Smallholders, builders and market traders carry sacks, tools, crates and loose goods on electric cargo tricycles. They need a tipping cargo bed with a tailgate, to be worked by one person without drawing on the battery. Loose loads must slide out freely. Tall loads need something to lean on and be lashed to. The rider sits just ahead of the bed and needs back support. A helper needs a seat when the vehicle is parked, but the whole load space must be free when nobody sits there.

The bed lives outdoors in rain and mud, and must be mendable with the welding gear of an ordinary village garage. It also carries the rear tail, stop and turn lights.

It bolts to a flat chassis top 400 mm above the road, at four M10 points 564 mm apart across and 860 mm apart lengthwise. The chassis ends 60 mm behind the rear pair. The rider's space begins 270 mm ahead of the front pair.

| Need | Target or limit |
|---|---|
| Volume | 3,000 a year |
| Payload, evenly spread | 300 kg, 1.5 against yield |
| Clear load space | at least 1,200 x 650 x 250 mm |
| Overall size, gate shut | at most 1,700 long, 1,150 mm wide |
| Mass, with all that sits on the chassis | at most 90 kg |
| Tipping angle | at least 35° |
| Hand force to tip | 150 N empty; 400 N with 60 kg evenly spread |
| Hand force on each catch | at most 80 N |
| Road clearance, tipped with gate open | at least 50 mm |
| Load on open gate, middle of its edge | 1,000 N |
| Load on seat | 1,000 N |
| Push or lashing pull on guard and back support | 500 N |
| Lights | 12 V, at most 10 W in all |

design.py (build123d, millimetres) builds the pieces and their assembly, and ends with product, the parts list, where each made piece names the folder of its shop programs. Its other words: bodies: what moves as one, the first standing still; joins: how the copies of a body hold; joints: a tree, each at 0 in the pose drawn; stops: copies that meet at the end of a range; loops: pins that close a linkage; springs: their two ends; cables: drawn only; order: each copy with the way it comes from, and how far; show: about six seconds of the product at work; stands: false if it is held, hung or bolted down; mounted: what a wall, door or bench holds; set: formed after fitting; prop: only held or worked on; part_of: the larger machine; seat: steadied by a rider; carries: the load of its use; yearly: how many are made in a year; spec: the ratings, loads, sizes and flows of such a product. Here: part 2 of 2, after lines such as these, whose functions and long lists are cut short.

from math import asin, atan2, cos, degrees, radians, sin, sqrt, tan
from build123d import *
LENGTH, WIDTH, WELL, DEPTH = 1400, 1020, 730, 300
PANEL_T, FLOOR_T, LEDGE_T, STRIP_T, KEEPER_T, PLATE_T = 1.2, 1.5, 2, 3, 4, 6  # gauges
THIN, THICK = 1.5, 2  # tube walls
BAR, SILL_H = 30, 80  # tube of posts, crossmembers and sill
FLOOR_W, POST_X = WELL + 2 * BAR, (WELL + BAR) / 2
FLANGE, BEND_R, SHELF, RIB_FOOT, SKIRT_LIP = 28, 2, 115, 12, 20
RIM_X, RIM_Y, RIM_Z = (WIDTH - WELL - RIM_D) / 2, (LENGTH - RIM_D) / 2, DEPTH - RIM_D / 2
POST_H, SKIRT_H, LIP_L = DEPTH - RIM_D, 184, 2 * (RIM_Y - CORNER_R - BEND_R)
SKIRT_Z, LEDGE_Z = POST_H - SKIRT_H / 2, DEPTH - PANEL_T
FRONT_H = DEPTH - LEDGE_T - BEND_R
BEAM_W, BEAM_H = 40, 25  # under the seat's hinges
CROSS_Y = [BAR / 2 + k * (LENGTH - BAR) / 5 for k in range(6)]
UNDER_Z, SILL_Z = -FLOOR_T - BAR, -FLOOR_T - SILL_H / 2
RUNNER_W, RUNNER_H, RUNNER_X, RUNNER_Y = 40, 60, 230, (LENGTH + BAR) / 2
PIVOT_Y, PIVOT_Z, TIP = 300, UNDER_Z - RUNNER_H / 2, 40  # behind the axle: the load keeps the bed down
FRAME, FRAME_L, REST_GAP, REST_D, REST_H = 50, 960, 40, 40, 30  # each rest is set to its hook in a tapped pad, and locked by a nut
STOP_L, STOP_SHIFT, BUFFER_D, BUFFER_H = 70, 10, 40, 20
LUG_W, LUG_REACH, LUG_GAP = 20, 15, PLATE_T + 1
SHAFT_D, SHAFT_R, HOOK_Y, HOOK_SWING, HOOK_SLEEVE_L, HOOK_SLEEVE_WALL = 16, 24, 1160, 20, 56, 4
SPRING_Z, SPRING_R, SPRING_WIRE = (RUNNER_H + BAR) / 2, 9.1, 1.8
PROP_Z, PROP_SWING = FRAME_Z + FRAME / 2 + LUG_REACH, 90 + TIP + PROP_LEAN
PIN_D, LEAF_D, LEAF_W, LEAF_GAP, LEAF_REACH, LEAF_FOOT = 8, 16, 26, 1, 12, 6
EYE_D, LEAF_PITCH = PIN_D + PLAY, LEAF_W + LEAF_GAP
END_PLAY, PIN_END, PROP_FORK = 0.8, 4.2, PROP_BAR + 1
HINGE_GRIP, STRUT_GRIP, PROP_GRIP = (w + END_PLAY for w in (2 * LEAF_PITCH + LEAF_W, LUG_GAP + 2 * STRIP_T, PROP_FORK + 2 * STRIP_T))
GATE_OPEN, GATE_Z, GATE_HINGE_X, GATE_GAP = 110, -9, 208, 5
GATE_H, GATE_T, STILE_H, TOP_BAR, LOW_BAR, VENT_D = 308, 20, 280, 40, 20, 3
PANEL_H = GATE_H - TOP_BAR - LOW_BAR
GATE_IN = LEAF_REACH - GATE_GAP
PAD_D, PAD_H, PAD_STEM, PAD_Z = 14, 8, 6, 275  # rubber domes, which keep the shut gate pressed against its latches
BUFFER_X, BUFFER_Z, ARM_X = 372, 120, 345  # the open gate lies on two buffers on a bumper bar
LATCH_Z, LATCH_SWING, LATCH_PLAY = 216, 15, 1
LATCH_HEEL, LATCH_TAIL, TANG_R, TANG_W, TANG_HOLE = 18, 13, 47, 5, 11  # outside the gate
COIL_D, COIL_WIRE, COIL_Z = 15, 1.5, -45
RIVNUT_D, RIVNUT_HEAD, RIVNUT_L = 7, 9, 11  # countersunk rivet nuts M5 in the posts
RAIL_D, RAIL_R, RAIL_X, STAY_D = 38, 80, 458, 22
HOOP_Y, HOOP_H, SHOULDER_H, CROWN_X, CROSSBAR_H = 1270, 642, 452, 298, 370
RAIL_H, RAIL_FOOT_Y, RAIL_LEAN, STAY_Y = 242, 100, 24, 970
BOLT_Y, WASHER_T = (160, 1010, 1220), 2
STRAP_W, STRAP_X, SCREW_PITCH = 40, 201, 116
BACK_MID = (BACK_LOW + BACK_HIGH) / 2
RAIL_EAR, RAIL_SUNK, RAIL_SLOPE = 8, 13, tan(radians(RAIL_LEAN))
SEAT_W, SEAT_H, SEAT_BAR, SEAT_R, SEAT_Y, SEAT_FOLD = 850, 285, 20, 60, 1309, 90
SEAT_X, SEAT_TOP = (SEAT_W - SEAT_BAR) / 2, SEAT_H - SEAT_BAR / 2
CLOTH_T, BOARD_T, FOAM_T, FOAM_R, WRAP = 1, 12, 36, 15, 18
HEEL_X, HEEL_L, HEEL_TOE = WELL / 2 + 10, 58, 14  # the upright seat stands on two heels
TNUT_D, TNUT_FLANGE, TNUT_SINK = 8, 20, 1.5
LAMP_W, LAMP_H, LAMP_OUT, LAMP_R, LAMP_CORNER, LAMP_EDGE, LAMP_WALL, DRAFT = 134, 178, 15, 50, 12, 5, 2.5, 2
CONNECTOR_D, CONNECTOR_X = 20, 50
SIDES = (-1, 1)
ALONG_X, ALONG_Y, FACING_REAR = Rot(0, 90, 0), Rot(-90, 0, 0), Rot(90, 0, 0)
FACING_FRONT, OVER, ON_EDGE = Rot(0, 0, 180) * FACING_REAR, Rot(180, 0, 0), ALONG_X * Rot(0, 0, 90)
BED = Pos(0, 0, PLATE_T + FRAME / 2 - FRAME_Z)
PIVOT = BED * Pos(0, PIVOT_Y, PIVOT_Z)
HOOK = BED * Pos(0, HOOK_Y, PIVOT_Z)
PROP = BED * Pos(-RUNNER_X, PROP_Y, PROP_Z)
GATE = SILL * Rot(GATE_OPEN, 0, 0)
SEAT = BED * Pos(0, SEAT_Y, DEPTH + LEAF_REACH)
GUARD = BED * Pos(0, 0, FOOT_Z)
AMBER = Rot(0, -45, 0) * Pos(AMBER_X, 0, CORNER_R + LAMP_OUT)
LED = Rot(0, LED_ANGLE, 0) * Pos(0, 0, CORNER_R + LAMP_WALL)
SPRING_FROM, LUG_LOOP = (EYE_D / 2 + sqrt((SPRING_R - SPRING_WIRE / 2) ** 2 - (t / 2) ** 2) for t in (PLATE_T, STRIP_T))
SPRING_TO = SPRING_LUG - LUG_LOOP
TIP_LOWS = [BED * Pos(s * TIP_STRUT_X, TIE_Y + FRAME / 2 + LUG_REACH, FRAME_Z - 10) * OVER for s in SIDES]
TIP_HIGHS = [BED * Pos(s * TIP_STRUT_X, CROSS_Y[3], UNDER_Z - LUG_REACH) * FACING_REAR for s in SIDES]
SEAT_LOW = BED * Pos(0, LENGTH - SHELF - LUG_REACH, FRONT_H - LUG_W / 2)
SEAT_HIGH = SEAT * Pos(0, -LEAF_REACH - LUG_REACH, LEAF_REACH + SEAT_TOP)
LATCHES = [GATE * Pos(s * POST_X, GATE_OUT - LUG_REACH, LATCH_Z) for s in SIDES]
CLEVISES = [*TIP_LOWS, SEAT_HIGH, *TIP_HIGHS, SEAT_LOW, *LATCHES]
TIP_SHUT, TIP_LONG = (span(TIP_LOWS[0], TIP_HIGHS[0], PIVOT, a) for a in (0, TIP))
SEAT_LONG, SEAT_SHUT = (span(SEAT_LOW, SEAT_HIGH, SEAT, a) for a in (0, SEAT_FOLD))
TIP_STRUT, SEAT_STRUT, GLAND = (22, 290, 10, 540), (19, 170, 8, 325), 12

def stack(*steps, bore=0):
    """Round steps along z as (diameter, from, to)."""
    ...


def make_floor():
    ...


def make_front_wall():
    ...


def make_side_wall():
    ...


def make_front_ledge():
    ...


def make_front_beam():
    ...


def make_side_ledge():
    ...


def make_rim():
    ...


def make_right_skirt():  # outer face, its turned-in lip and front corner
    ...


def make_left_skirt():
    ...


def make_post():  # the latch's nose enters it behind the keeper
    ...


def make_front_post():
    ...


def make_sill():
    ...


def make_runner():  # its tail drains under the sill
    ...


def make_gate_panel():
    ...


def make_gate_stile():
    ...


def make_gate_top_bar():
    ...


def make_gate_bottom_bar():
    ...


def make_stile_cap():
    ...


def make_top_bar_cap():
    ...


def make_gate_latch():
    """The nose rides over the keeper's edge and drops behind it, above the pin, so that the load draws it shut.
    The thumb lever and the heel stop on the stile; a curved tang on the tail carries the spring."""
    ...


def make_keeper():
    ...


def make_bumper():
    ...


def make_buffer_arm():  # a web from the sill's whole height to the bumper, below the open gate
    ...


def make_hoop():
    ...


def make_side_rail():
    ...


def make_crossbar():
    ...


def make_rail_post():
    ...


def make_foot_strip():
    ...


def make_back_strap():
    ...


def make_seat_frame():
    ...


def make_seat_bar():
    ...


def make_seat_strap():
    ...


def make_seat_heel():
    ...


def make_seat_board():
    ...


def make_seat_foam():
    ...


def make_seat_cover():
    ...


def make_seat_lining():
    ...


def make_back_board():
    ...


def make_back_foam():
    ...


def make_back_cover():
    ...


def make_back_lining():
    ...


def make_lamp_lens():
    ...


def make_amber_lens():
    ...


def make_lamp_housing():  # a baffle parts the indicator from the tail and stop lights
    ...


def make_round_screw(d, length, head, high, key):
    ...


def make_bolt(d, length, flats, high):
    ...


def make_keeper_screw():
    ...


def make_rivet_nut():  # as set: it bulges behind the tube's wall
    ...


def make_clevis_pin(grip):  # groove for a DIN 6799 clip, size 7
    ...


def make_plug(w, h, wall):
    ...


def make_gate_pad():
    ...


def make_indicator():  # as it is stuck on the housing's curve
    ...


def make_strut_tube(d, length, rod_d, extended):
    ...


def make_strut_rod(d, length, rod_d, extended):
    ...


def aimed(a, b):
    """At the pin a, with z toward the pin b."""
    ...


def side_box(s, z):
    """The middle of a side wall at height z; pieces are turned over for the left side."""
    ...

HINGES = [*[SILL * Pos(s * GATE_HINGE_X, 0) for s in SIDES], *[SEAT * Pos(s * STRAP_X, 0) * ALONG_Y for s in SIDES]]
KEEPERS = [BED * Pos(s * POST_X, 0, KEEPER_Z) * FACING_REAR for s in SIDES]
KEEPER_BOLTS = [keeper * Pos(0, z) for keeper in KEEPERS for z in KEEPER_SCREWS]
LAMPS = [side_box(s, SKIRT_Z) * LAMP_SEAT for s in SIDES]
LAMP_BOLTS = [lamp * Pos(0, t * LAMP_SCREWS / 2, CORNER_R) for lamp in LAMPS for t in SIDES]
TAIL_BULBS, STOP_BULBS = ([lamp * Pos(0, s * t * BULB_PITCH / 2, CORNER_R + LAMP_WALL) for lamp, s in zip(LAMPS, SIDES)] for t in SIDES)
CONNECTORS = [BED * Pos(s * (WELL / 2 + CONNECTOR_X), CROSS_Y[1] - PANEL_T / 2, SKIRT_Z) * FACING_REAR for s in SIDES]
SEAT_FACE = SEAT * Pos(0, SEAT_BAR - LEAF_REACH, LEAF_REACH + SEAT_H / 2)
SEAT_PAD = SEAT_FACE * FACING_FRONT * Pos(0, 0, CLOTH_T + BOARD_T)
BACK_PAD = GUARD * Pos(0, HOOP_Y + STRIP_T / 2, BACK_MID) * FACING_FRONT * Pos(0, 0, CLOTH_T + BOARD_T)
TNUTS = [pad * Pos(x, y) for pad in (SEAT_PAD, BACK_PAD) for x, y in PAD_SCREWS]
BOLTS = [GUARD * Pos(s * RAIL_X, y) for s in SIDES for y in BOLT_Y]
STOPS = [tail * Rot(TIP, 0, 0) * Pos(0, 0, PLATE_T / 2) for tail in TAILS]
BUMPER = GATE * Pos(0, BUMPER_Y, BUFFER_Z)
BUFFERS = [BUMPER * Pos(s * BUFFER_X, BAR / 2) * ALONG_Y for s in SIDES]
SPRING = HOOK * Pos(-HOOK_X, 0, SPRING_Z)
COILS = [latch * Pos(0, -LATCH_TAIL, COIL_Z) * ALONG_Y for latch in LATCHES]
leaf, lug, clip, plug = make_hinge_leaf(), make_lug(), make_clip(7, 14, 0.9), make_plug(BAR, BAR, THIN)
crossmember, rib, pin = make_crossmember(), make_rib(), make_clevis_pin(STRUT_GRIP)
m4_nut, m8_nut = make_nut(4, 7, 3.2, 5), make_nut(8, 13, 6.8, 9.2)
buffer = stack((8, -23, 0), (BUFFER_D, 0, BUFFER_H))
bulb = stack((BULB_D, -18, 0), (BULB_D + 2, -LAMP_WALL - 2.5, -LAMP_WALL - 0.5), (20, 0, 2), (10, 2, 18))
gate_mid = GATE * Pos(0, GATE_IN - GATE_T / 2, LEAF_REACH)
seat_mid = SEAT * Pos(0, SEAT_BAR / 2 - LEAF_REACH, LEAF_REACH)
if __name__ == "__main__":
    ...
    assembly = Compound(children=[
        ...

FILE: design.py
        *[aimed(high, low) * make_strut_tube(*TIP_STRUT) for low, high in zip(TIP_LOWS, TIP_HIGHS)],  # Tipping strut
        *[aimed(low, high) * make_strut_rod(*TIP_STRUT) for low, high in zip(TIP_LOWS, TIP_HIGHS)],  # Tipping strut rod
        *[BED * Pos(s * RUNNER_X, RUNNER_Y, PIVOT_Z) * ALONG_Y * make_runner() for s in SIDES],  # Runner

        *[BED * Pos(0, y, UNDER_Z + BAR / 2) * ALONG_X * crossmember for y in CROSS_Y[1:]],  # Crossmember
        BED * Pos(0, CROSS_Y[0], SILL_Z) * ALONG_X * make_sill(),  # Sill-1
        *[BED * Pos(s * FLOOR_W / 2, y, UNDER_Z + BAR / 2) * Rot(0, 90 * s, 0) * plug for s in SIDES for y in CROSS_Y[1:]],  # Crossmember plug
        *[BED * Pos(s * FLOOR_W / 2, CROSS_Y[0], SILL_Z) * Rot(0, 90 * s, 0) * make_plug(SILL_H, BAR, THICK) for s in SIDES],  # Sill plug
        *[BED * Pos(s * RUNNER_X, LENGTH, PIVOT_Z) * ALONG_Y * make_plug(RUNNER_W, RUNNER_H, THICK) for s in SIDES],  # Runner plug
        BED * Pos(0, LENGTH / 2) * make_floor(),  # Floor-1
        *[BED * Pos(s * WELL / 2, LENGTH / 2) * Rot(0, 0, 90 - 90 * s) * make_side_wall() for s in SIDES],  # Side wall
        BED * Pos(0, LENGTH - LEDGE_T - FLOOR_T, FRONT_H / 2) * FACING_REAR * make_front_wall(),  # Front wall-1
        BED * Pos(0, LENGTH - SHELF / 2, DEPTH - FLANGE) * ALONG_X * make_front_ledge(),  # Front ledge-1
        BED * Pos(0, LENGTH - SHELF + LEDGE_T + BEAM_W / 2, DEPTH - LEDGE_T - BEAM_H / 2) * ALONG_X * make_front_beam(),  # Front beam-1
        *[BED * Pos(s * POST_X, CROSS_Y[0], POST_H / 2) * make_post() for s in SIDES],  # Post
        *[BED * Pos(s * POST_X, CROSS_Y[-1], POST_H / 2) * make_front_post() for s in SIDES],  # Front post
        *[BED * Pos(s * WELL / 2, y) * Rot(0, 0, 90 - 90 * s) * Pos(0, PANEL_T / 2) * FACING_REAR * rib for y in CROSS_Y[1:-1] for s in SIDES],  # Rib
        *[side_box(s, LEDGE_Z - LEDGE_T / 2) * make_side_ledge() for s in SIDES],  # Side ledge
        *[side_box(s, RIM_Z) * make_rim() for s in SIDES],  # Rim
        side_box(-1, SKIRT_Z) * make_left_skirt(),  # Left skirt-1
        side_box(1, SKIRT_Z) * make_right_skirt(),  # Right skirt-1
        *[p * make_keeper() for p in KEEPERS],  # Keeper
        *[p * Pos(0, 0, KEEPER_T) * make_keeper_screw() for p in KEEPER_BOLTS],  # Keeper screw
        *[p * make_rivet_nut() for p in KEEPER_BOLTS],  # Keeper nut
        *[BED * Pos(s * ARM_X, 0) * ON_EDGE * make_buffer_arm() for s in SIDES],  # Buffer arm
        BUMPER * ALONG_X * make_bumper(),  # Bumper-1
        *[BUMPER * Pos(s * FLOOR_W / 2, 0) * Rot(0, 90 * s, 0) * plug for s in SIDES],  # Bumper plug
        *[p * buffer for p in BUFFERS],  # Buffer
        *[p * Pos(0, -STOP_SHIFT, PLATE_T / 2) * buffer for p in STOPS],  # Buffer
        *[p * Pos(0, 0, -THIN) * OVER * m8_nut for p in BUFFERS],  # Buffer nut
        *[p * Pos(s * LEAF_PITCH, 0) * ALONG_X * leaf for p in HINGES for s in SIDES],  # Hinge leaf
        *[GATE * Pos(s * GATE_HINGE_X, 0) * FACING_FRONT * ALONG_X * leaf for s in SIDES],  # Hinge leaf
        *[SEAT * Pos(s * STRAP_X, 0) * FACING_FRONT * ALONG_X * leaf for s in SIDES],  # Seat leaf
        *[p * Pos(-LEAF_PITCH - LEAF_W / 2, 0) * ALONG_X * make_clevis_pin(HINGE_GRIP) for p in HINGES],  # Hinge pin
        *[p * Pos(HINGE_GRIP - LEAF_PITCH - LEAF_W / 2, 0) * ON_EDGE * clip for p in HINGES],  # Hinge clip
        *[p * Pos(-LUG_GAP / 2 - STRIP_T, 0) * ALONG_X * pin for p in CLEVISES],  # Strut pin
        *[p * Pos(STRUT_GRIP - LUG_GAP / 2 - STRIP_T, 0) * ON_EDGE * clip for p in CLEVISES],  # Strut clip
        *[gate_mid * Pos(s * POST_X, 0, STILE_H / 2) * make_gate_stile() for s in SIDES],  # Gate stile
        gate_mid * Pos(0, 0, LOW_BAR / 2) * ALONG_X * make_gate_bottom_bar(),  # Gate bottom bar-1
        gate_mid * Pos(0, 0, GATE_H - TOP_BAR / 2) * ALONG_X * make_gate_top_bar(),  # Gate top bar-1
        *[gate_mid * Pos(s * POST_X, 0, STILE_H - LEDGE_T / 2) * make_stile_cap() for s in SIDES],  # Stile cap
        *[gate_mid * Pos(s * (WELL - LEDGE_T) / 2, 0, GATE_H - TOP_BAR / 2) * ALONG_X * make_top_bar_cap() for s in SIDES],  # Top bar cap

        gate_mid * Pos(0, -GATE_T / 4, LOW_BAR + PANEL_H / 2) * FACING_FRONT * make_gate_panel(),  # Gate panel-1
        *[GATE * Pos(s * POST_X, GATE_IN, PAD_Z) * ALONG_Y * make_gate_pad() for s in SIDES],  # Gate pad
        *[p * ON_EDGE * make_gate_latch() for p in LATCHES],  # Gate latch
        *[p * stack((COIL_D, 0, LATCH_TAIL + LUG_REACH), bore=COIL_D - 2 * COIL_WIRE) for p in COILS],  # Latch spring
        *[GUARD * Pos(s * RAIL_X, RAIL_FOOT_Y, -STRIP_T / 2) * make_foot_strip() for s in SIDES],  # Foot strip
        GUARD * Pos(0, HOOP_Y) * FACING_REAR * make_hoop(),  # Hoop-1
        GUARD * Pos(0, HOOP_Y, CROSSBAR_H) * FACING_REAR * ALONG_X * make_crossbar(),  # Crossbar-1

        *[GUARD * Pos(s * RAIL_X, HOOP_Y, RAIL_H) * Rot(0, 0, -90) * ALONG_Y * make_side_rail() for s in SIDES],  # Side rail
        *[GUARD * Pos(s * RAIL_X, STAY_Y, RAIL_H / 2) * make_rail_post() for s in SIDES],  # Rail post
        *[GUARD * Pos(s * STRAP_X, HOOP_Y, BACK_MID) * make_back_strap() for s in SIDES],  # Back strap
        *[p * make_bolt(8, 20, 13, 5.3) for p in BOLTS],  # Guard bolt
        *[p * Pos(0, 0, -STRIP_T - LEDGE_T) * stack((24, -WASHER_T, 0), bore=8.4) for p in BOLTS],  # Guard washer
        *[p * Pos(0, 0, -STRIP_T - LEDGE_T - WASHER_T) * OVER * m8_nut for p in BOLTS],  # Guard nut
        BACK_PAD * make_back_board(),  # Back board-1
        BACK_PAD * make_back_foam(),  # Back foam-1
        BACK_PAD * make_back_cover(),  # Back cover-1
        BACK_PAD * Pos(0, 0, -BOARD_T - CLOTH_T / 2) * make_back_lining(),  # Back lining-1
        seat_mid * FACING_REAR * make_seat_frame(),  # Seat frame-1
        seat_mid * Pos(0, 0, SEAT_BAR / 2) * ALONG_X * make_seat_bar(),  # Seat bar-1
        *[SEAT * Pos(s * HEEL_X, 0) * ON_EDGE * make_seat_heel() for s in SIDES],  # Seat heel
        *[seat_mid * Pos(s * SEAT_X, 0) * OVER * make_plug(SEAT_BAR, SEAT_BAR, THIN) for s in SIDES],  # Seat plug
        *[SEAT_FACE * Pos(s * STRAP_X, -STRIP_T / 2) * make_seat_strap() for s in SIDES],  # Seat strap
        SEAT_PAD * make_seat_board(),  # Seat board-1
        SEAT_PAD * make_seat_foam(),  # Seat foam-1
        SEAT_PAD * make_seat_cover(),  # Seat cover-1
        SEAT_PAD * Pos(0, 0, -BOARD_T - CLOTH_T / 2) * make_seat_lining(),  # Seat lining-1
        *[p * stack((TNUT_D, -10.5, -TNUT_SINK), (19, -TNUT_SINK, 0), bore=6) for p in TNUTS],  # T-nut
        *[p * Pos(0, 0, -BOARD_T - CLOTH_T - STRIP_T) * OVER * make_round_screw(6, 14, 10.5, 3.3, 4) for p in TNUTS],  # Pad screw
        aimed(SEAT_LOW, SEAT_HIGH) * make_strut_tube(*SEAT_STRUT),  # Seat strut-1
        aimed(SEAT_HIGH, SEAT_LOW) * make_strut_rod(*SEAT_STRUT),  # Seat strut rod-1
        *[p * make_lamp_housing() for p in LAMPS],  # Lamp housing
        *[p * make_lamp_lens() for p in LAMPS],  # Lamp lens
        *[p * AMBER * make_amber_lens() for p in LAMPS],  # Amber lens
        *[p * bulb for p in STOP_BULBS],  # Bulb
        *[p * bulb for p in TAIL_BULBS],  # Tail bulb
        *[p * LED * make_indicator() for p in LAMPS],  # Indicator
        *[p * Pos(0, 0, 2 * LAMP_WALL) * make_round_screw(4, 12, 8, 3.1, 2.5) for p in LAMP_BOLTS],  # Lamp screw
        *[p * Pos(0, 0, -PANEL_T - 0.1) * OVER * m4_nut for p in LAMP_BOLTS],  # Lamp nut
        *[p * stack((CONNECTOR_D, -16, 12), (26, 0, 2), (CONNECTOR_D + 0.8, -PANEL_T - 1, -PANEL_T)) for p in CONNECTORS],  # Lamp connector
    ])


def at(place, *shift):
    return list((place * Pos(*shift) if shift else place).position)


def n(name, *numbers):
    return [f"{name}-{k}" for k in numbers or (1,)]


def every(name, count=2):
    return n(name, *range(1, count + 1))


def join(these, those, how="weld"):
    return [[a, b, how] for a in these for b in those]


def put(copies, way, travel=60):
    return {"put": copies, "from": list(way), "travel": travel}


def hinge(name, on, place, axis=(1, 0, 0), **more):
    return {"name": name, "type": "hinge", "on": on, "moves": name, "at": at(place), "axis": list(axis), **more}


def gas_strut(name, on, tube, rod, stroke):
    return [hinge(name, on, tube), {"name": f"{name} rod", "type": "slide", "on": name, "moves": f"{name} rod", "at": at(rod),
                                    "axis": list(Plane(aimed(tube, rod)).z_dir), "range": sorted((0, stroke))}]


def pinned(kind, places, *numbers):
    return [step for k in numbers for step in (put(n(f"{kind} pin", k), -X, 90 if kind == "Hinge" else 35),
                                               put(n(f"{kind} clip", k), -Plane(places[k - 1]).y_dir, 12))]


def upholster(name, tnuts):
    return {"group": f"{name} pad", "steps": [
        {"put": n(f"{name} board")}, put(n("T-nut", *tnuts), Y), put(n(f"{name} foam"), Y),
        put(n(f"{name} cover"), Y, 80), put(n(f"{name} lining"), -Y)]}


def made(material, finish, *names):
    return {name: {"folder": name.lower().replace(" ", "_"), "material": material, "finish": finish} for name in names}


def thread(male, d, pitch, start, end):
    return [{"male": male, "d": d, "pitch": pitch, "from": [0, 0, start], "to": [0, 0, end]}]


X, Y, Z = Vector(1, 0, 0), Vector(0, 1, 0), Vector(0, 0, 1)
GATE_UP, GATE_BACK, UP_LEG = Plane(GATE).z_dir, -Plane(GATE).y_dir, Vector(0, RAIL_SLOPE, 1)
STEEL, STRONG, SHEET, RED, BLACK = "mild steel S235", "structural steel S355", "steel DC01", "#a00018 paint", "black paint"
TIP_GAS = {"bought": "gas spring 10/22 with eyes, damped to 0.1 m/s over its whole stroke, 540 long, stroke 200, 850 N", "material": "steel"}
SEAT_GAS = {"bought": "gas spring 8/19 with eyes, for any position, 325 long, stroke 120, 150 N", "material": "steel"}
WELD_ON = "three-part weld-on hinge 80 x 16"  # its knuckles are lined up on a bar in the jig, and coated with what they are welded to
TIP_STRUTS, LATCH_JOINTS = ("tipping strut", "second tipping strut"), ("left latch", "right latch")
UNLATCHED, LATCHED = (dict.fromkeys(LATCH_JOINTS, angle) for angle in (LATCH_SWING, 0))
SKIRTS = n("Left skirt") + n("Right skirt")
GATE_COPIES = [*every("Gate stile"), *n("Gate bottom bar"), *n("Gate top bar"), *n("Gate panel"), *n("Hinge leaf", 9, 10), *every("Stile cap"),
               *every("Top bar cap"), *every("Gate pad"), *every("Latch spring"), *n("Bed lug", 7, 8, 9, 10), *n("Strut pin", 7, 8), *n("Strut clip", 7, 8)]
SEAT_COPIES = [*[f"Seat {part}-1" for part in ("frame", "bar", "board", "foam", "cover", "lining")], *every("Seat strap"), *every("Seat leaf"),
               *every("Seat heel"), *every("Seat plug"), *n("Lug", 5, 6), *every("T-nut", 4), *every("Pad screw", 4), *n("Strut pin", 3), *n("Strut clip", 3)]
BED_COPIES = [
    *[f"{name}-1" for name in ("Floor", "Sill", "Bumper", "Prop cleat", "Hook spring", "Front wall", "Front ledge", "Front beam", "Hoop", "Crossbar",
                               "Back board", "Back foam", "Back cover", "Back lining")],
    *[copy for name in ("Runner", "Pivot sleeve", "Hook sleeve", "Side wall", "Side ledge", "Rim", "Post", "Front post", "Keeper", "Buffer arm", "Buffer",
                        "Buffer nut", "Foot strip", "Side rail", "Rail post", "Back strap", "Lamp housing", "Lamp lens", "Amber lens", "Bulb",
                        "Tail bulb", "Indicator", "Lamp connector", "Sill plug", "Runner plug", "Bumper plug") for copy in every(name)],
    *[copy for name in ("Pivot bush", "Hinge pin", "Hinge clip", "Keeper screw", "Keeper nut", "Lamp screw", "Lamp nut") for copy in every(name, 4)],
    *[copy for name in ("Bed lug", "Guard bolt", "Guard washer", "Guard nut") for copy in every(name, 6)],
    *SKIRTS, *every("Crossmember", 5), *every("Crossmember plug", 10), *every("Rib", 8), *every("Hinge leaf", 8), *n("Bed lug", 11),
    *n("T-nut", 5, 6, 7, 8), *n("Pad screw", 5, 6, 7, 8), *n("Strut pin", 4, 5, 6), *n("Strut clip", 4, 5, 6)]

product = {
    "name": "Tipping cargo bed",
    "part_of": "electric cargo tricycle",  # which brings the chassis, the wheels, and the lamps' switched and fused 12 V
    "yearly": 3000,
    "pieces": {
        **made(SHEET, RED, "Floor", "Front wall", "Side wall", "Front ledge", "Left skirt", "Right skirt", "Rib", "Gate panel",
               "Stile cap", "Top bar cap"),
        **made(STEEL, RED, "Runner", "Crossmember", "Sill", "Pivot sleeve", "Hook sleeve", "Hook shaft", "Prop cleat", "Post", "Front post",
               "Front beam", "Side ledge", "Rim", "Buffer arm", "Bumper", "Gate stile", "Gate top bar"),
        **made(STEEL, BLACK, "Frame rail", "Frame tie", "Frame foot", "Striker", "Prop", "Lug", "Hoop", "Crossbar", "Side rail", "Rail post",
               "Foot strip", "Back strap", "Seat strap"),
        "Tipping stop": {"folder": "tipping_stop", "material": STEEL, "finish": BLACK,
                         "threads": [{"male": False, "d": 8, "pitch": 1.25, "from": [0, -PLATE_T / 2, -STOP_SHIFT], "to": [0, PLATE_T / 2, -STOP_SHIFT]}]},
        "Rest pad": {"folder": "rest_pad", "material": STEEL, "finish": BLACK, "threads": thread(False, 8, 1.25, PLATE_T / 2, -PLATE_T / 2)},
        **made(STRONG, RED, "Bed hook", "Gate bottom bar"),
        **made(STRONG, BLACK, "Cheek", "Seat frame", "Seat bar", "Seat heel"),
        **made(STRONG, "blackened steel", "Gate latch", "Keeper"),  # black zinc
        **made("stainless steel 303", "stainless steel", "Pivot pin"),
        **made("plywood", "plywood", "Seat board", "Back board"),
        **made("foam", "foam", "Seat foam", "Back foam"),
        **made("fabric", "#1e1d23 plastic", "Seat cover", "Back cover", "Seat lining", "Back lining"),  # stretch vinyl on a knitted back
        **made("acrylic", "#7a120c plastic", "Lamp lens"),  # tinted, and lets the light through
        **made("acrylic", "#b85a0c plastic", "Amber lens"),  # tinted, and lets the light through
        **made("ASA", "black plastic", "Lamp housing"),
        "Bed lug": {"folder": "lug", "material": STEEL, "finish": RED},  # painted with the bed, not powder-coated
        "Hinge leaf": {"bought": f"knuckle of a {WELD_ON}", "material": STEEL, "finish": RED},
        "Seat leaf": {"bought": f"middle knuckle of a {WELD_ON}", "material": STEEL, "finish": BLACK},
        "Hinge pin": {"bought": f"loose grooved pin of a {WELD_ON}", "material": "steel", "finish": "zinc steel"},
        **{f"{name} pin": {"bought": f"grooved clevis pin {PIN_D} x {grip + PIN_END:g}", "material": "steel", "finish": "zinc steel"}
           for name, grip in (("Strut", STRUT_GRIP), ("Prop", PROP_GRIP))},
        "Tipping strut": {**TIP_GAS, "finish": BLACK, "grams": 270},
        "Tipping strut rod": {**TIP_GAS, "finish": "chrome", "grams": 170},
        "Seat strut": {**SEAT_GAS, "finish": "#b4b0b8 paint", "grams": 110},
        "Seat strut rod": {**SEAT_GAS, "finish": "chrome", "grams": 70},
        "Hook spring": {"bought": "extension spring 1.8 x 20, free length 120, 0.3 N/mm, 8 N initial tension", "material": "stainless spring steel 301",
                        "finish": "stainless steel", "grams": 60},
        "Latch spring": {"bought": "compression spring 1.5 x 15, free length 38, 3.1 N/mm", "material": "stainless spring steel 301",
                         "finish": "stainless steel", "grams": 5},
        "Pivot bush": {"bought": "wrapped flanged bush ISO 3547, 16 x 18 x 17", "material": "phosphor bronze", "finish": "bronze"},
        "Bed rest": {"bought": "rubber buffer 40 x 30, steel stud M8", "material": "rubber", "finish": "black rubber", "threads": thread(True, 8, 1.25, 0, -23)},
        "Buffer": {"bought": "rubber buffer 40 x 20, steel stud M8", "material": "rubber", "finish": "black rubber", "threads": thread(True, 8, 1.25, 0, -23)},
        "Gate pad": {"bought": f"push-in rubber dome {PAD_D} x {PAD_H}", "material": "rubber EPDM", "finish": "#a00018 plastic"},
        "Grip": {"bought": "push-on grip for a 16 mm bar, 90 long", "material": "rubber EPDM", "finish": "black rubber"},
        "Prop rest": {"bought": "FOOT 12x5"},
        "T-nut": {"bought": "pronged T-nut M6 x 9", "material": "steel", "finish": "zinc steel", "threads": thread(False, 6, 1, 0, -10.5)},
        **{name: {"bought": f"sealed LED {use} bulb 12 V {watts} W in a rubber grommet, with two leads", "material": "rubber", "finish": "clear", "grams": 10}
           for name, use, watts in (("Bulb", "stop", 2), ("Tail bulb", "tail", 0.5))},
        "Indicator": {"bought": "sealed self-adhesive LED strip, amber, 12 V 1 W, with two leads", "material": "silicone", "finish": "clear", "grams": 5},
        # Poles: tail, stop, indicator, and their common return
        "Lamp connector": {"bought": "sealed snap-in panel connector, 4 poles, 12 V 5 A", "material": "PA6", "finish": "black plastic", "grams": 10},
        **{f"{tube} plug": {"bought": f"ribbed tube plug {w} x {h}", "material": "LDPE", "finish": "black plastic"} for tube, w, h in (
            ("Crossmember", BAR, BAR), ("Bumper", BAR, BAR), ("Sill", SILL_H, BAR), ("Runner", RUNNER_H, RUNNER_W), ("Rail", FRAME, FRAME),
            ("Seat", SEAT_BAR, SEAT_BAR))},
        "Guard bolt": {"bought": "ISO4017 M8x20", "finish": "brass"},  # steel with yellow zinc
        "Guard washer": {"bought": "large washer 8.4 x 24 x 2", "material": "steel", "finish": "zinc steel"},  # ISO 7093
        "Guard nut": {"bought": "ISO7040 M8"},
        "Rest nut": {"bought": "ISO7040 M8"},
        "Buffer nut": {"bought": "ISO7040 M8"},
        "Pivot bolt": {"bought": "ISO4017 M10x80"},
        "Pivot nut": {"bought": "ISO7040 M10"},
        # Black screws, washers and clips have black zinc, not bare oxide
        "Pad screw": {"bought": "ISO7380 M6x14 with locking patch", "finish": "blackened steel"},
        "Keeper screw": {"bought": "ISO10642 M5x16 with locking patch"},
        "Keeper nut": {"bought": "countersunk rivet nut M5", "material": "steel", "finish": "zinc steel", "set": True,
                       "threads": thread(False, 5, 0.8, -4, -RIVNUT_L)},
        "Lamp screw": {"bought": "ISO7045 M4x12"},
        "Lamp nut": {"bought": "ISO10511 M4"},
        "Hinge clip": {"bought": "DIN6799 7"},
        "Strut clip": {"bought": "DIN6799 7"},
        "Prop clip": {"bought": "DIN6799 7"},
    },
    "bodies": {
        "frame": every("Frame rail"), "bed": BED_COPIES, "gate": GATE_COPIES, "seat": SEAT_COPIES, "prop": n("Prop"),
        "hook": every("Bed hook") + n("Hook shaft") + n("Grip"), "seat strut": n("Seat strut"), "seat strut rod": n("Seat strut rod"),
        **{name: n("Gate latch", k) for k, name in enumerate(LATCH_JOINTS, 1)},
        **{name + part: n("Tipping strut" + part, k) for k, name in enumerate(TIP_STRUTS, 1) for part in ("", " rod")},
    },
    "joins": [  # MIG welds, stitched on the thin panels
        *join(n("Frame tie") + n("Striker"), every("Frame rail")), *join(every("Lug", 4), n("Frame tie")), *join(n("Lug", 7, 8), n("Frame rail")),
        *join(every("Crossmember", 5) + n("Sill"), every("Runner") + n("Floor")), *join(n("Prop cleat"), n("Runner")),
        *join(every("Bed lug", 4), n("Crossmember", 3)), *join(n("Bed lug", 11), n("Crossmember", 5)), *join(every("Bed hook"), n("Hook shaft")),
        *join(every("Buffer arm") + every("Hinge leaf", 4), n("Sill")), *join(every("Buffer arm"), n("Bumper")),
        *join(every("Side wall") + n("Front wall") + every("Post") + every("Front post") + every("Rib", 8), n("Floor")),
        *join(n("Front wall") + n("Front ledge") + n("Front beam"), every("Side wall")),
        *join(n("Front wall") + n("Front beam") + n("Bed lug", 5, 6) + n("Hinge leaf", 5, 6, 7, 8), n("Front ledge")),
        *join(every("Gate stile") + n("Gate panel"), n("Gate top bar") + n("Gate bottom bar")),
        *join(every("Gate stile"), n("Gate panel")), *join(every("Top bar cap"), n("Gate top bar")), *join(n("Hinge leaf", 9, 10), n("Gate bottom bar")),
        *join(n("Crossbar") + every("Side rail") + every("Back strap") + every("Foot strip"), n("Hoop")), *join(every("Back strap"), n("Crossbar")),
        *join(n("Seat bar") + every("Seat strap") + n("Lug", 5, 6), n("Seat frame")),
        *join(every("Seat strap") + every("Seat leaf") + every("Seat heel"), n("Seat bar")),
        *[pair for k, skirt in enumerate(SKIRTS, 1) for pair in (
            *join(n("Cheek", 2 * k - 1, 2 * k) + n("Frame foot", 2 * k - 1, 2 * k) + n("Tipping stop", k) + n("Rest pad", k), n("Frame rail", k)),
            *join(n("Pivot sleeve", k) + n("Hook sleeve", k), n("Runner", k)),
            *join(n("Post", k) + n("Front post", k) + n("Rim", k), n("Side wall", k) + [skirt]),
            *join(n("Rib", *range(k, 9, 2)), n("Side wall", k) + n("Side ledge", k) + [skirt]), *join(n("Side ledge", k), n("Side wall", k) + n("Rim", k)),
            *join(n("Side rail", k) + n("Rail post", k), n("Foot strip", k)), *join(n("Rail post", k), n("Side rail", k)),
            *join(n("Stile cap", k) + n("Bed lug", 2 * k + 5, 2 * k + 6), n("Gate stile", k)), *join(n("Gate pad", k), n("Gate stile", k), "snap"),
            *join(n("Runner plug", k), n("Runner", k), "press"), *join(n("Rail plug", k), n("Frame rail", k), "press"),
            *join(n("Pivot bush", 2 * k - 1, 2 * k), n("Pivot sleeve", k), "press"), *join(n("Keeper nut", 2 * k - 1, 2 * k), n("Post", k), "stake"),
            *join(n("Bulb", k) + n("Tail bulb", k), n("Lamp housing", k), "snap"), *join(n("Lamp connector", k), n("Rib", k), "snap"),
            *join(n("Indicator", k), n("Lamp housing", k), "glue"), *join(n("Amber lens", k), n("Lamp lens", k), "glue"))],
        *[pair for k in range(1, 6) for pair in join(n("Crossmember plug", k, k + 5), n("Crossmember", k), "press")],
        *join(every("Sill plug"), n("Sill"), "press"), *join(every("Seat plug"), n("Seat frame"), "press"),
        *join(every("Bumper plug"), n("Bumper"), "press"), *join(n("Grip"), n("Hook shaft"), "press"), *join(n("Prop rest"), n("Frame rail"), "glue"),
        *join(n("T-nut", 1, 2, 3, 4), n("Seat board"), "press"), *join(n("T-nut", 5, 6, 7, 8), n("Back board"), "press"),
        *[[f"{pad} {part}-1", f"{pad} board-1", "glue"] for pad in ("Seat", "Back") for part in ("foam", "cover", "lining")],
    ],
    "joints": [
        hinge("hook", "bed", HOOK, range=[0, HOOK_SWING]),
        hinge("bed", "frame", PIVOT, range=[0, TIP], after={"hook": HOOK_SWING}),
        hinge("prop", "frame", PROP, range=[0, PROP_SWING], after={"hook": HOOK_SWING, "bed": TIP}),
        hinge("gate", "bed", GATE, -X, range=[0, GATE_OPEN], after=UNLATCHED, holds_by="hand"),  # shut, its latches hold it
        *[hinge(name, "gate", place, range=[0, LATCH_SWING]) for name, place in zip(LATCH_JOINTS, LATCHES)],
        hinge("seat", "bed", SEAT, range=[0, SEAT_FOLD], after={"bed": 0}),  # used on the level bed; nothing locks it on the tipped one
        *[joint for name, high, low in zip(TIP_STRUTS, TIP_HIGHS, TIP_LOWS) for joint in gas_strut(name, "bed", high, low, TIP_LONG - TIP_SHUT)],
        *gas_strut("seat strut", "bed", SEAT_LOW, SEAT_HIGH, SEAT_SHUT - SEAT_LONG),
    ],

    "loops": [*[{"between": [f"{name} rod", "frame"], "at": at(low), "axis": [1, 0, 0]} for name, low in zip(TIP_STRUTS, TIP_LOWS)],
              {"between": ["seat strut rod", "seat"], "at": at(SEAT_HIGH), "axis": [1, 0, 0]}],
    "stops": [{"joint": joint, "at": angle, "between": pair} for joint, angle, *pair in (
        ("hook", 0, "Bed hook-1", "Crossmember-4"), ("hook", HOOK_SWING, "Hook shaft-1", "Crossmember-5"),
        ("bed", 0, "Runner-1", "Bed rest-1"), ("bed", TIP, "Runner-1", "Buffer-3"),
        ("prop", 0, "Prop-1", "Prop rest-1"), ("prop", PROP_SWING, "Prop-1", "Prop cleat-1"),
        ("gate", 0, "Gate stile-1", "Buffer-1"), ("gate", GATE_OPEN, "Gate pad-1", "Post-1"),
        *[(name, angle, f"Gate latch-{k}", f"Gate stile-{k}") for k, name in enumerate(LATCH_JOINTS, 1) for angle in (0, LATCH_SWING)],
        ("seat", 0, "Seat heel-1", "Side wall-1"), ("seat", SEAT_FOLD, "Seat frame-1", "Side wall-1"))],
    "springs": [{"copy": "Hook spring-1", "from": ["hook", at(SPRING, 0, SPRING_FROM - SPRING_R, 0)], "to": ["bed", at(SPRING, 0, SPRING_TO + SPRING_R, 0)]},
                *[{"copy": f"Latch spring-{k}", "from": [name, at(coil)], "to": ["gate", at(coil, 0, 0, LATCH_TAIL + LUG_REACH)]}
                  for k, (name, coil) in enumerate(zip(LATCH_JOINTS, COILS), 1)]],

    "cables": [{"d": 2, "finish": colour, "through": [["bed", at(light, 0, s * 1.1, -depth), list(-Plane(light).z_dir)],
                                                      ["bed", at(connector, 3 * s, row, 12), [0, 1, 0]]]}
               for lamp, tail, stop, connector in zip(LAMPS, TAIL_BULBS, STOP_BULBS, CONNECTORS)
               for light, depth, row in ((tail, 18, -5), (lamp * LED, 0, 0), (stop, 18, 5)) for s, colour in zip(SIDES, ("black rubber", "red plastic"))],
    "order": [
        {"put": every("Frame rail")}, put(n("Frame tie") + n("Striker") + every("Tipping stop") + every("Rest pad"), Z), put(every("Frame foot", 4), -Z),
        put(every("Cheek", 4) + n("Lug", 7, 8), Z), put(every("Lug", 4), Y),
        put(every("Bed rest"), Z), {"put": every("Rest nut"), "path": [[0, 0, -20], [0, 60, 0]]},
        put(every("Rail plug"), Y), put(n("Prop rest"), Z), put(n("Prop"), Z),
        *pinned("Prop", [PROP * ALONG_Y], 1),
        {"group": "guard", "steps": [
            {"put": n("Hoop")}, put(n("Crossbar"), -Z, 400), put(every("Back strap"), Y), put(every("Side rail"), -Y),
            put(every("Rail post"), -Z), put(every("Foot strip"), -UP_LEG)]},
        {"group": "body", "steps": [
            {"put": every("Runner")}, put(every("Pivot sleeve") + every("Hook sleeve"), X), put(n("Sill") + every("Crossmember", 5), Z, 100),
            put(every("Bed lug", 4) + n("Prop cleat") + every("Bed hook"), -Z, 120), put(n("Hook shaft"), -X, 560),
            put(n("Bed lug", 11) + every("Buffer arm") + every("Hinge leaf", 4), -Y), put(n("Bumper"), GATE_UP), put(n("Floor"), Z),
            put(every("Post") + every("Front post"), Z), put(every("Rib", 8), Z), put(every("Side wall"), Z, 320),
            put(n("Front wall"), Y), put(n("Front beam"), Z), put(n("Front ledge"), Z),
            put(n("Bed lug", 5, 6), -Y), put(n("Hinge leaf", 5, 6, 7, 8), Z),
            *[put([copy], s * X, 160) for pair in (every("Side ledge"), every("Rim"), SKIRTS) for copy, s in zip(pair, SIDES)],
            put(n("Pivot bush", 1, 3), -X), put(n("Pivot bush", 2, 4), X), put(every("Pivot pin"), X),  # after painting, like the plugs
            put(every("Runner plug"), Y), put(n("Grip"), -X, 100),
            put(every("Crossmember plug", 5) + n("Sill plug", 1), -X), put(n("Crossmember plug", *range(6, 11)) + n("Sill plug", 2), X)]},
        {"put": ["@body"], "path": [[0, 25, 0], [0, 0, 200]]},  # set down a little forward, then slid back with its hooks under the striker
        *[step for k, s in enumerate(SIDES, 1) for step in (put(n("Pivot bolt", k), s * X, 90), put(n("Pivot nut", k), -s * X, 30))],
        {"put": n("Hook spring"), "path": [[0, 0, -60], [0, 250, 0]]},  # hooked in from the front, between the runners, once the bed is bolted on
        # The gas springs are pinned at full length, with the bed lifted 3 degrees past its stop; the tipping buffers go in afterwards
        put(every("Tipping strut") + every("Tipping strut rod"), -Z, 200), *pinned("Strut", CLEVISES, 1, 2, 4, 5),
        *[{"put": n("Buffer", k), "path": [list(Plane(stop).z_dir * 25), list(s * X * 60)]} for k, s, stop in zip((3, 4), SIDES, STOPS)],
        upholster("Seat", (1, 2, 3, 4)),
        {"group": "seat", "steps": [
            {"put": n("Seat frame")}, put(n("Seat bar"), -Z), put(every("Seat strap"), Y), put(every("Seat leaf") + every("Seat heel"), -Z),
            put(n("Lug", 5, 6), -Y), put(every("Seat plug"), -Z), put(["@Seat pad"], Y), put(every("Pad screw", 4), -Y)]},
        put(["@seat"], Z), *pinned("Hinge", HINGES, 3, 4),
        put(n("Seat strut") + n("Seat strut rod"), -Y), *pinned("Strut", CLEVISES, 3, 6),
        {"put": ["@guard"], "path": [list(UP_LEG * 20), [0, 0, 400]]}, put(every("Guard bolt", 6), Z),
        put(every("Guard washer", 6), -Z), put(every("Guard nut", 6), -Z),
        upholster("Back", (5, 6, 7, 8)), put(["@Back pad"], Y), put(n("Pad screw", 5, 6, 7, 8), -Y),
        put(every("Lamp connector"), -Y),
        *[put(copies, Plane(lamp).z_dir) for k, lamp in enumerate(LAMPS, 1) for copies in (
            n("Lamp housing", k), n("Bulb", k) + n("Tail bulb", k) + n("Indicator", k), n("Lamp lens", k), n("Amber lens", k), n("Lamp screw", 2 * k - 1, 2 * k))],
        *[put(n("Lamp nut", 2 * k - 1, 2 * k), -Plane(lamp).z_dir, 20) for k, lamp in enumerate(LAMPS, 1)],
        put(every("Keeper nut", 4), -Y), put(every("Keeper"), -Y), put(every("Keeper screw", 4), -Y), put(every("Buffer"), -GATE_BACK),
        *[step for k, s in enumerate(SIDES, 1) for step in ({"put": n("Buffer nut", k), "path": [list(GATE_BACK * 12), list(s * X * 60)]},
                                                            put(n("Bumper plug", k), s * X))],
        {"group": "gate", "steps": [
            {"put": n("Gate bottom bar") + n("Gate top bar")}, put(n("Top bar cap", 1), -X), put(n("Top bar cap", 2), X),
            put(every("Gate stile"), GATE_BACK), put(every("Stile cap"), GATE_UP), put(n("Gate panel"), GATE_BACK),
            put(n("Hinge leaf", 9, 10), -GATE_UP), put(n("Bed lug", 7, 8, 9, 10), GATE_BACK), put(every("Gate pad"), -GATE_BACK),
            put(every("Latch spring"), GATE_BACK), put(every("Gate latch"), GATE_BACK, 80), *pinned("Strut", CLEVISES, 7, 8)]},
        put(["@gate"], -GATE_BACK, 100), *pinned("Hinge", HINGES, 1, 2),
    ],
    "show": [
        {"move": {"bed": 0, "seat": 0, **UNLATCHED}, "seconds": 0.2},
        {"move": {"gate": GATE_OPEN, "seat": SEAT_FOLD, "bed": 0}, "seconds": 1.1},
        {"move": LATCHED, "seconds": 0.2},
        {"light": True, "seconds": 0.5},
        {"move": UNLATCHED, "seconds": 0.2},
        {"move": {"gate": 0, "seat": 0, "bed": 0, "hook": HOOK_SWING}, "seconds": 1.1},
        {"move": {"bed": TIP, "seat": 0, **LATCHED}, "seconds": 1.2},
        {"move": {"prop": PROP_SWING}, "seconds": 0.6},
        {"move": {"prop": 0}, "seconds": 0.5},
        {"move": {"bed": 0, "seat": 0}, "seconds": 1},
        {"move": {"hook": 0}, "seconds": 0.2},
    ],
    "carries": [{"on": n("Floor"), "newtons": 3000}],
    "stands": False,
    "mounted": every("Frame foot", 4),
    "spec": {"size": [None, WIDTH, None], "volts": 12, "watts": 7,
             "loads": [{"joint": "seat", "newtons": 1000},  # a sitter, on the folded seat only
                       {"joint": "gate", "newtons": 1000}]},
}
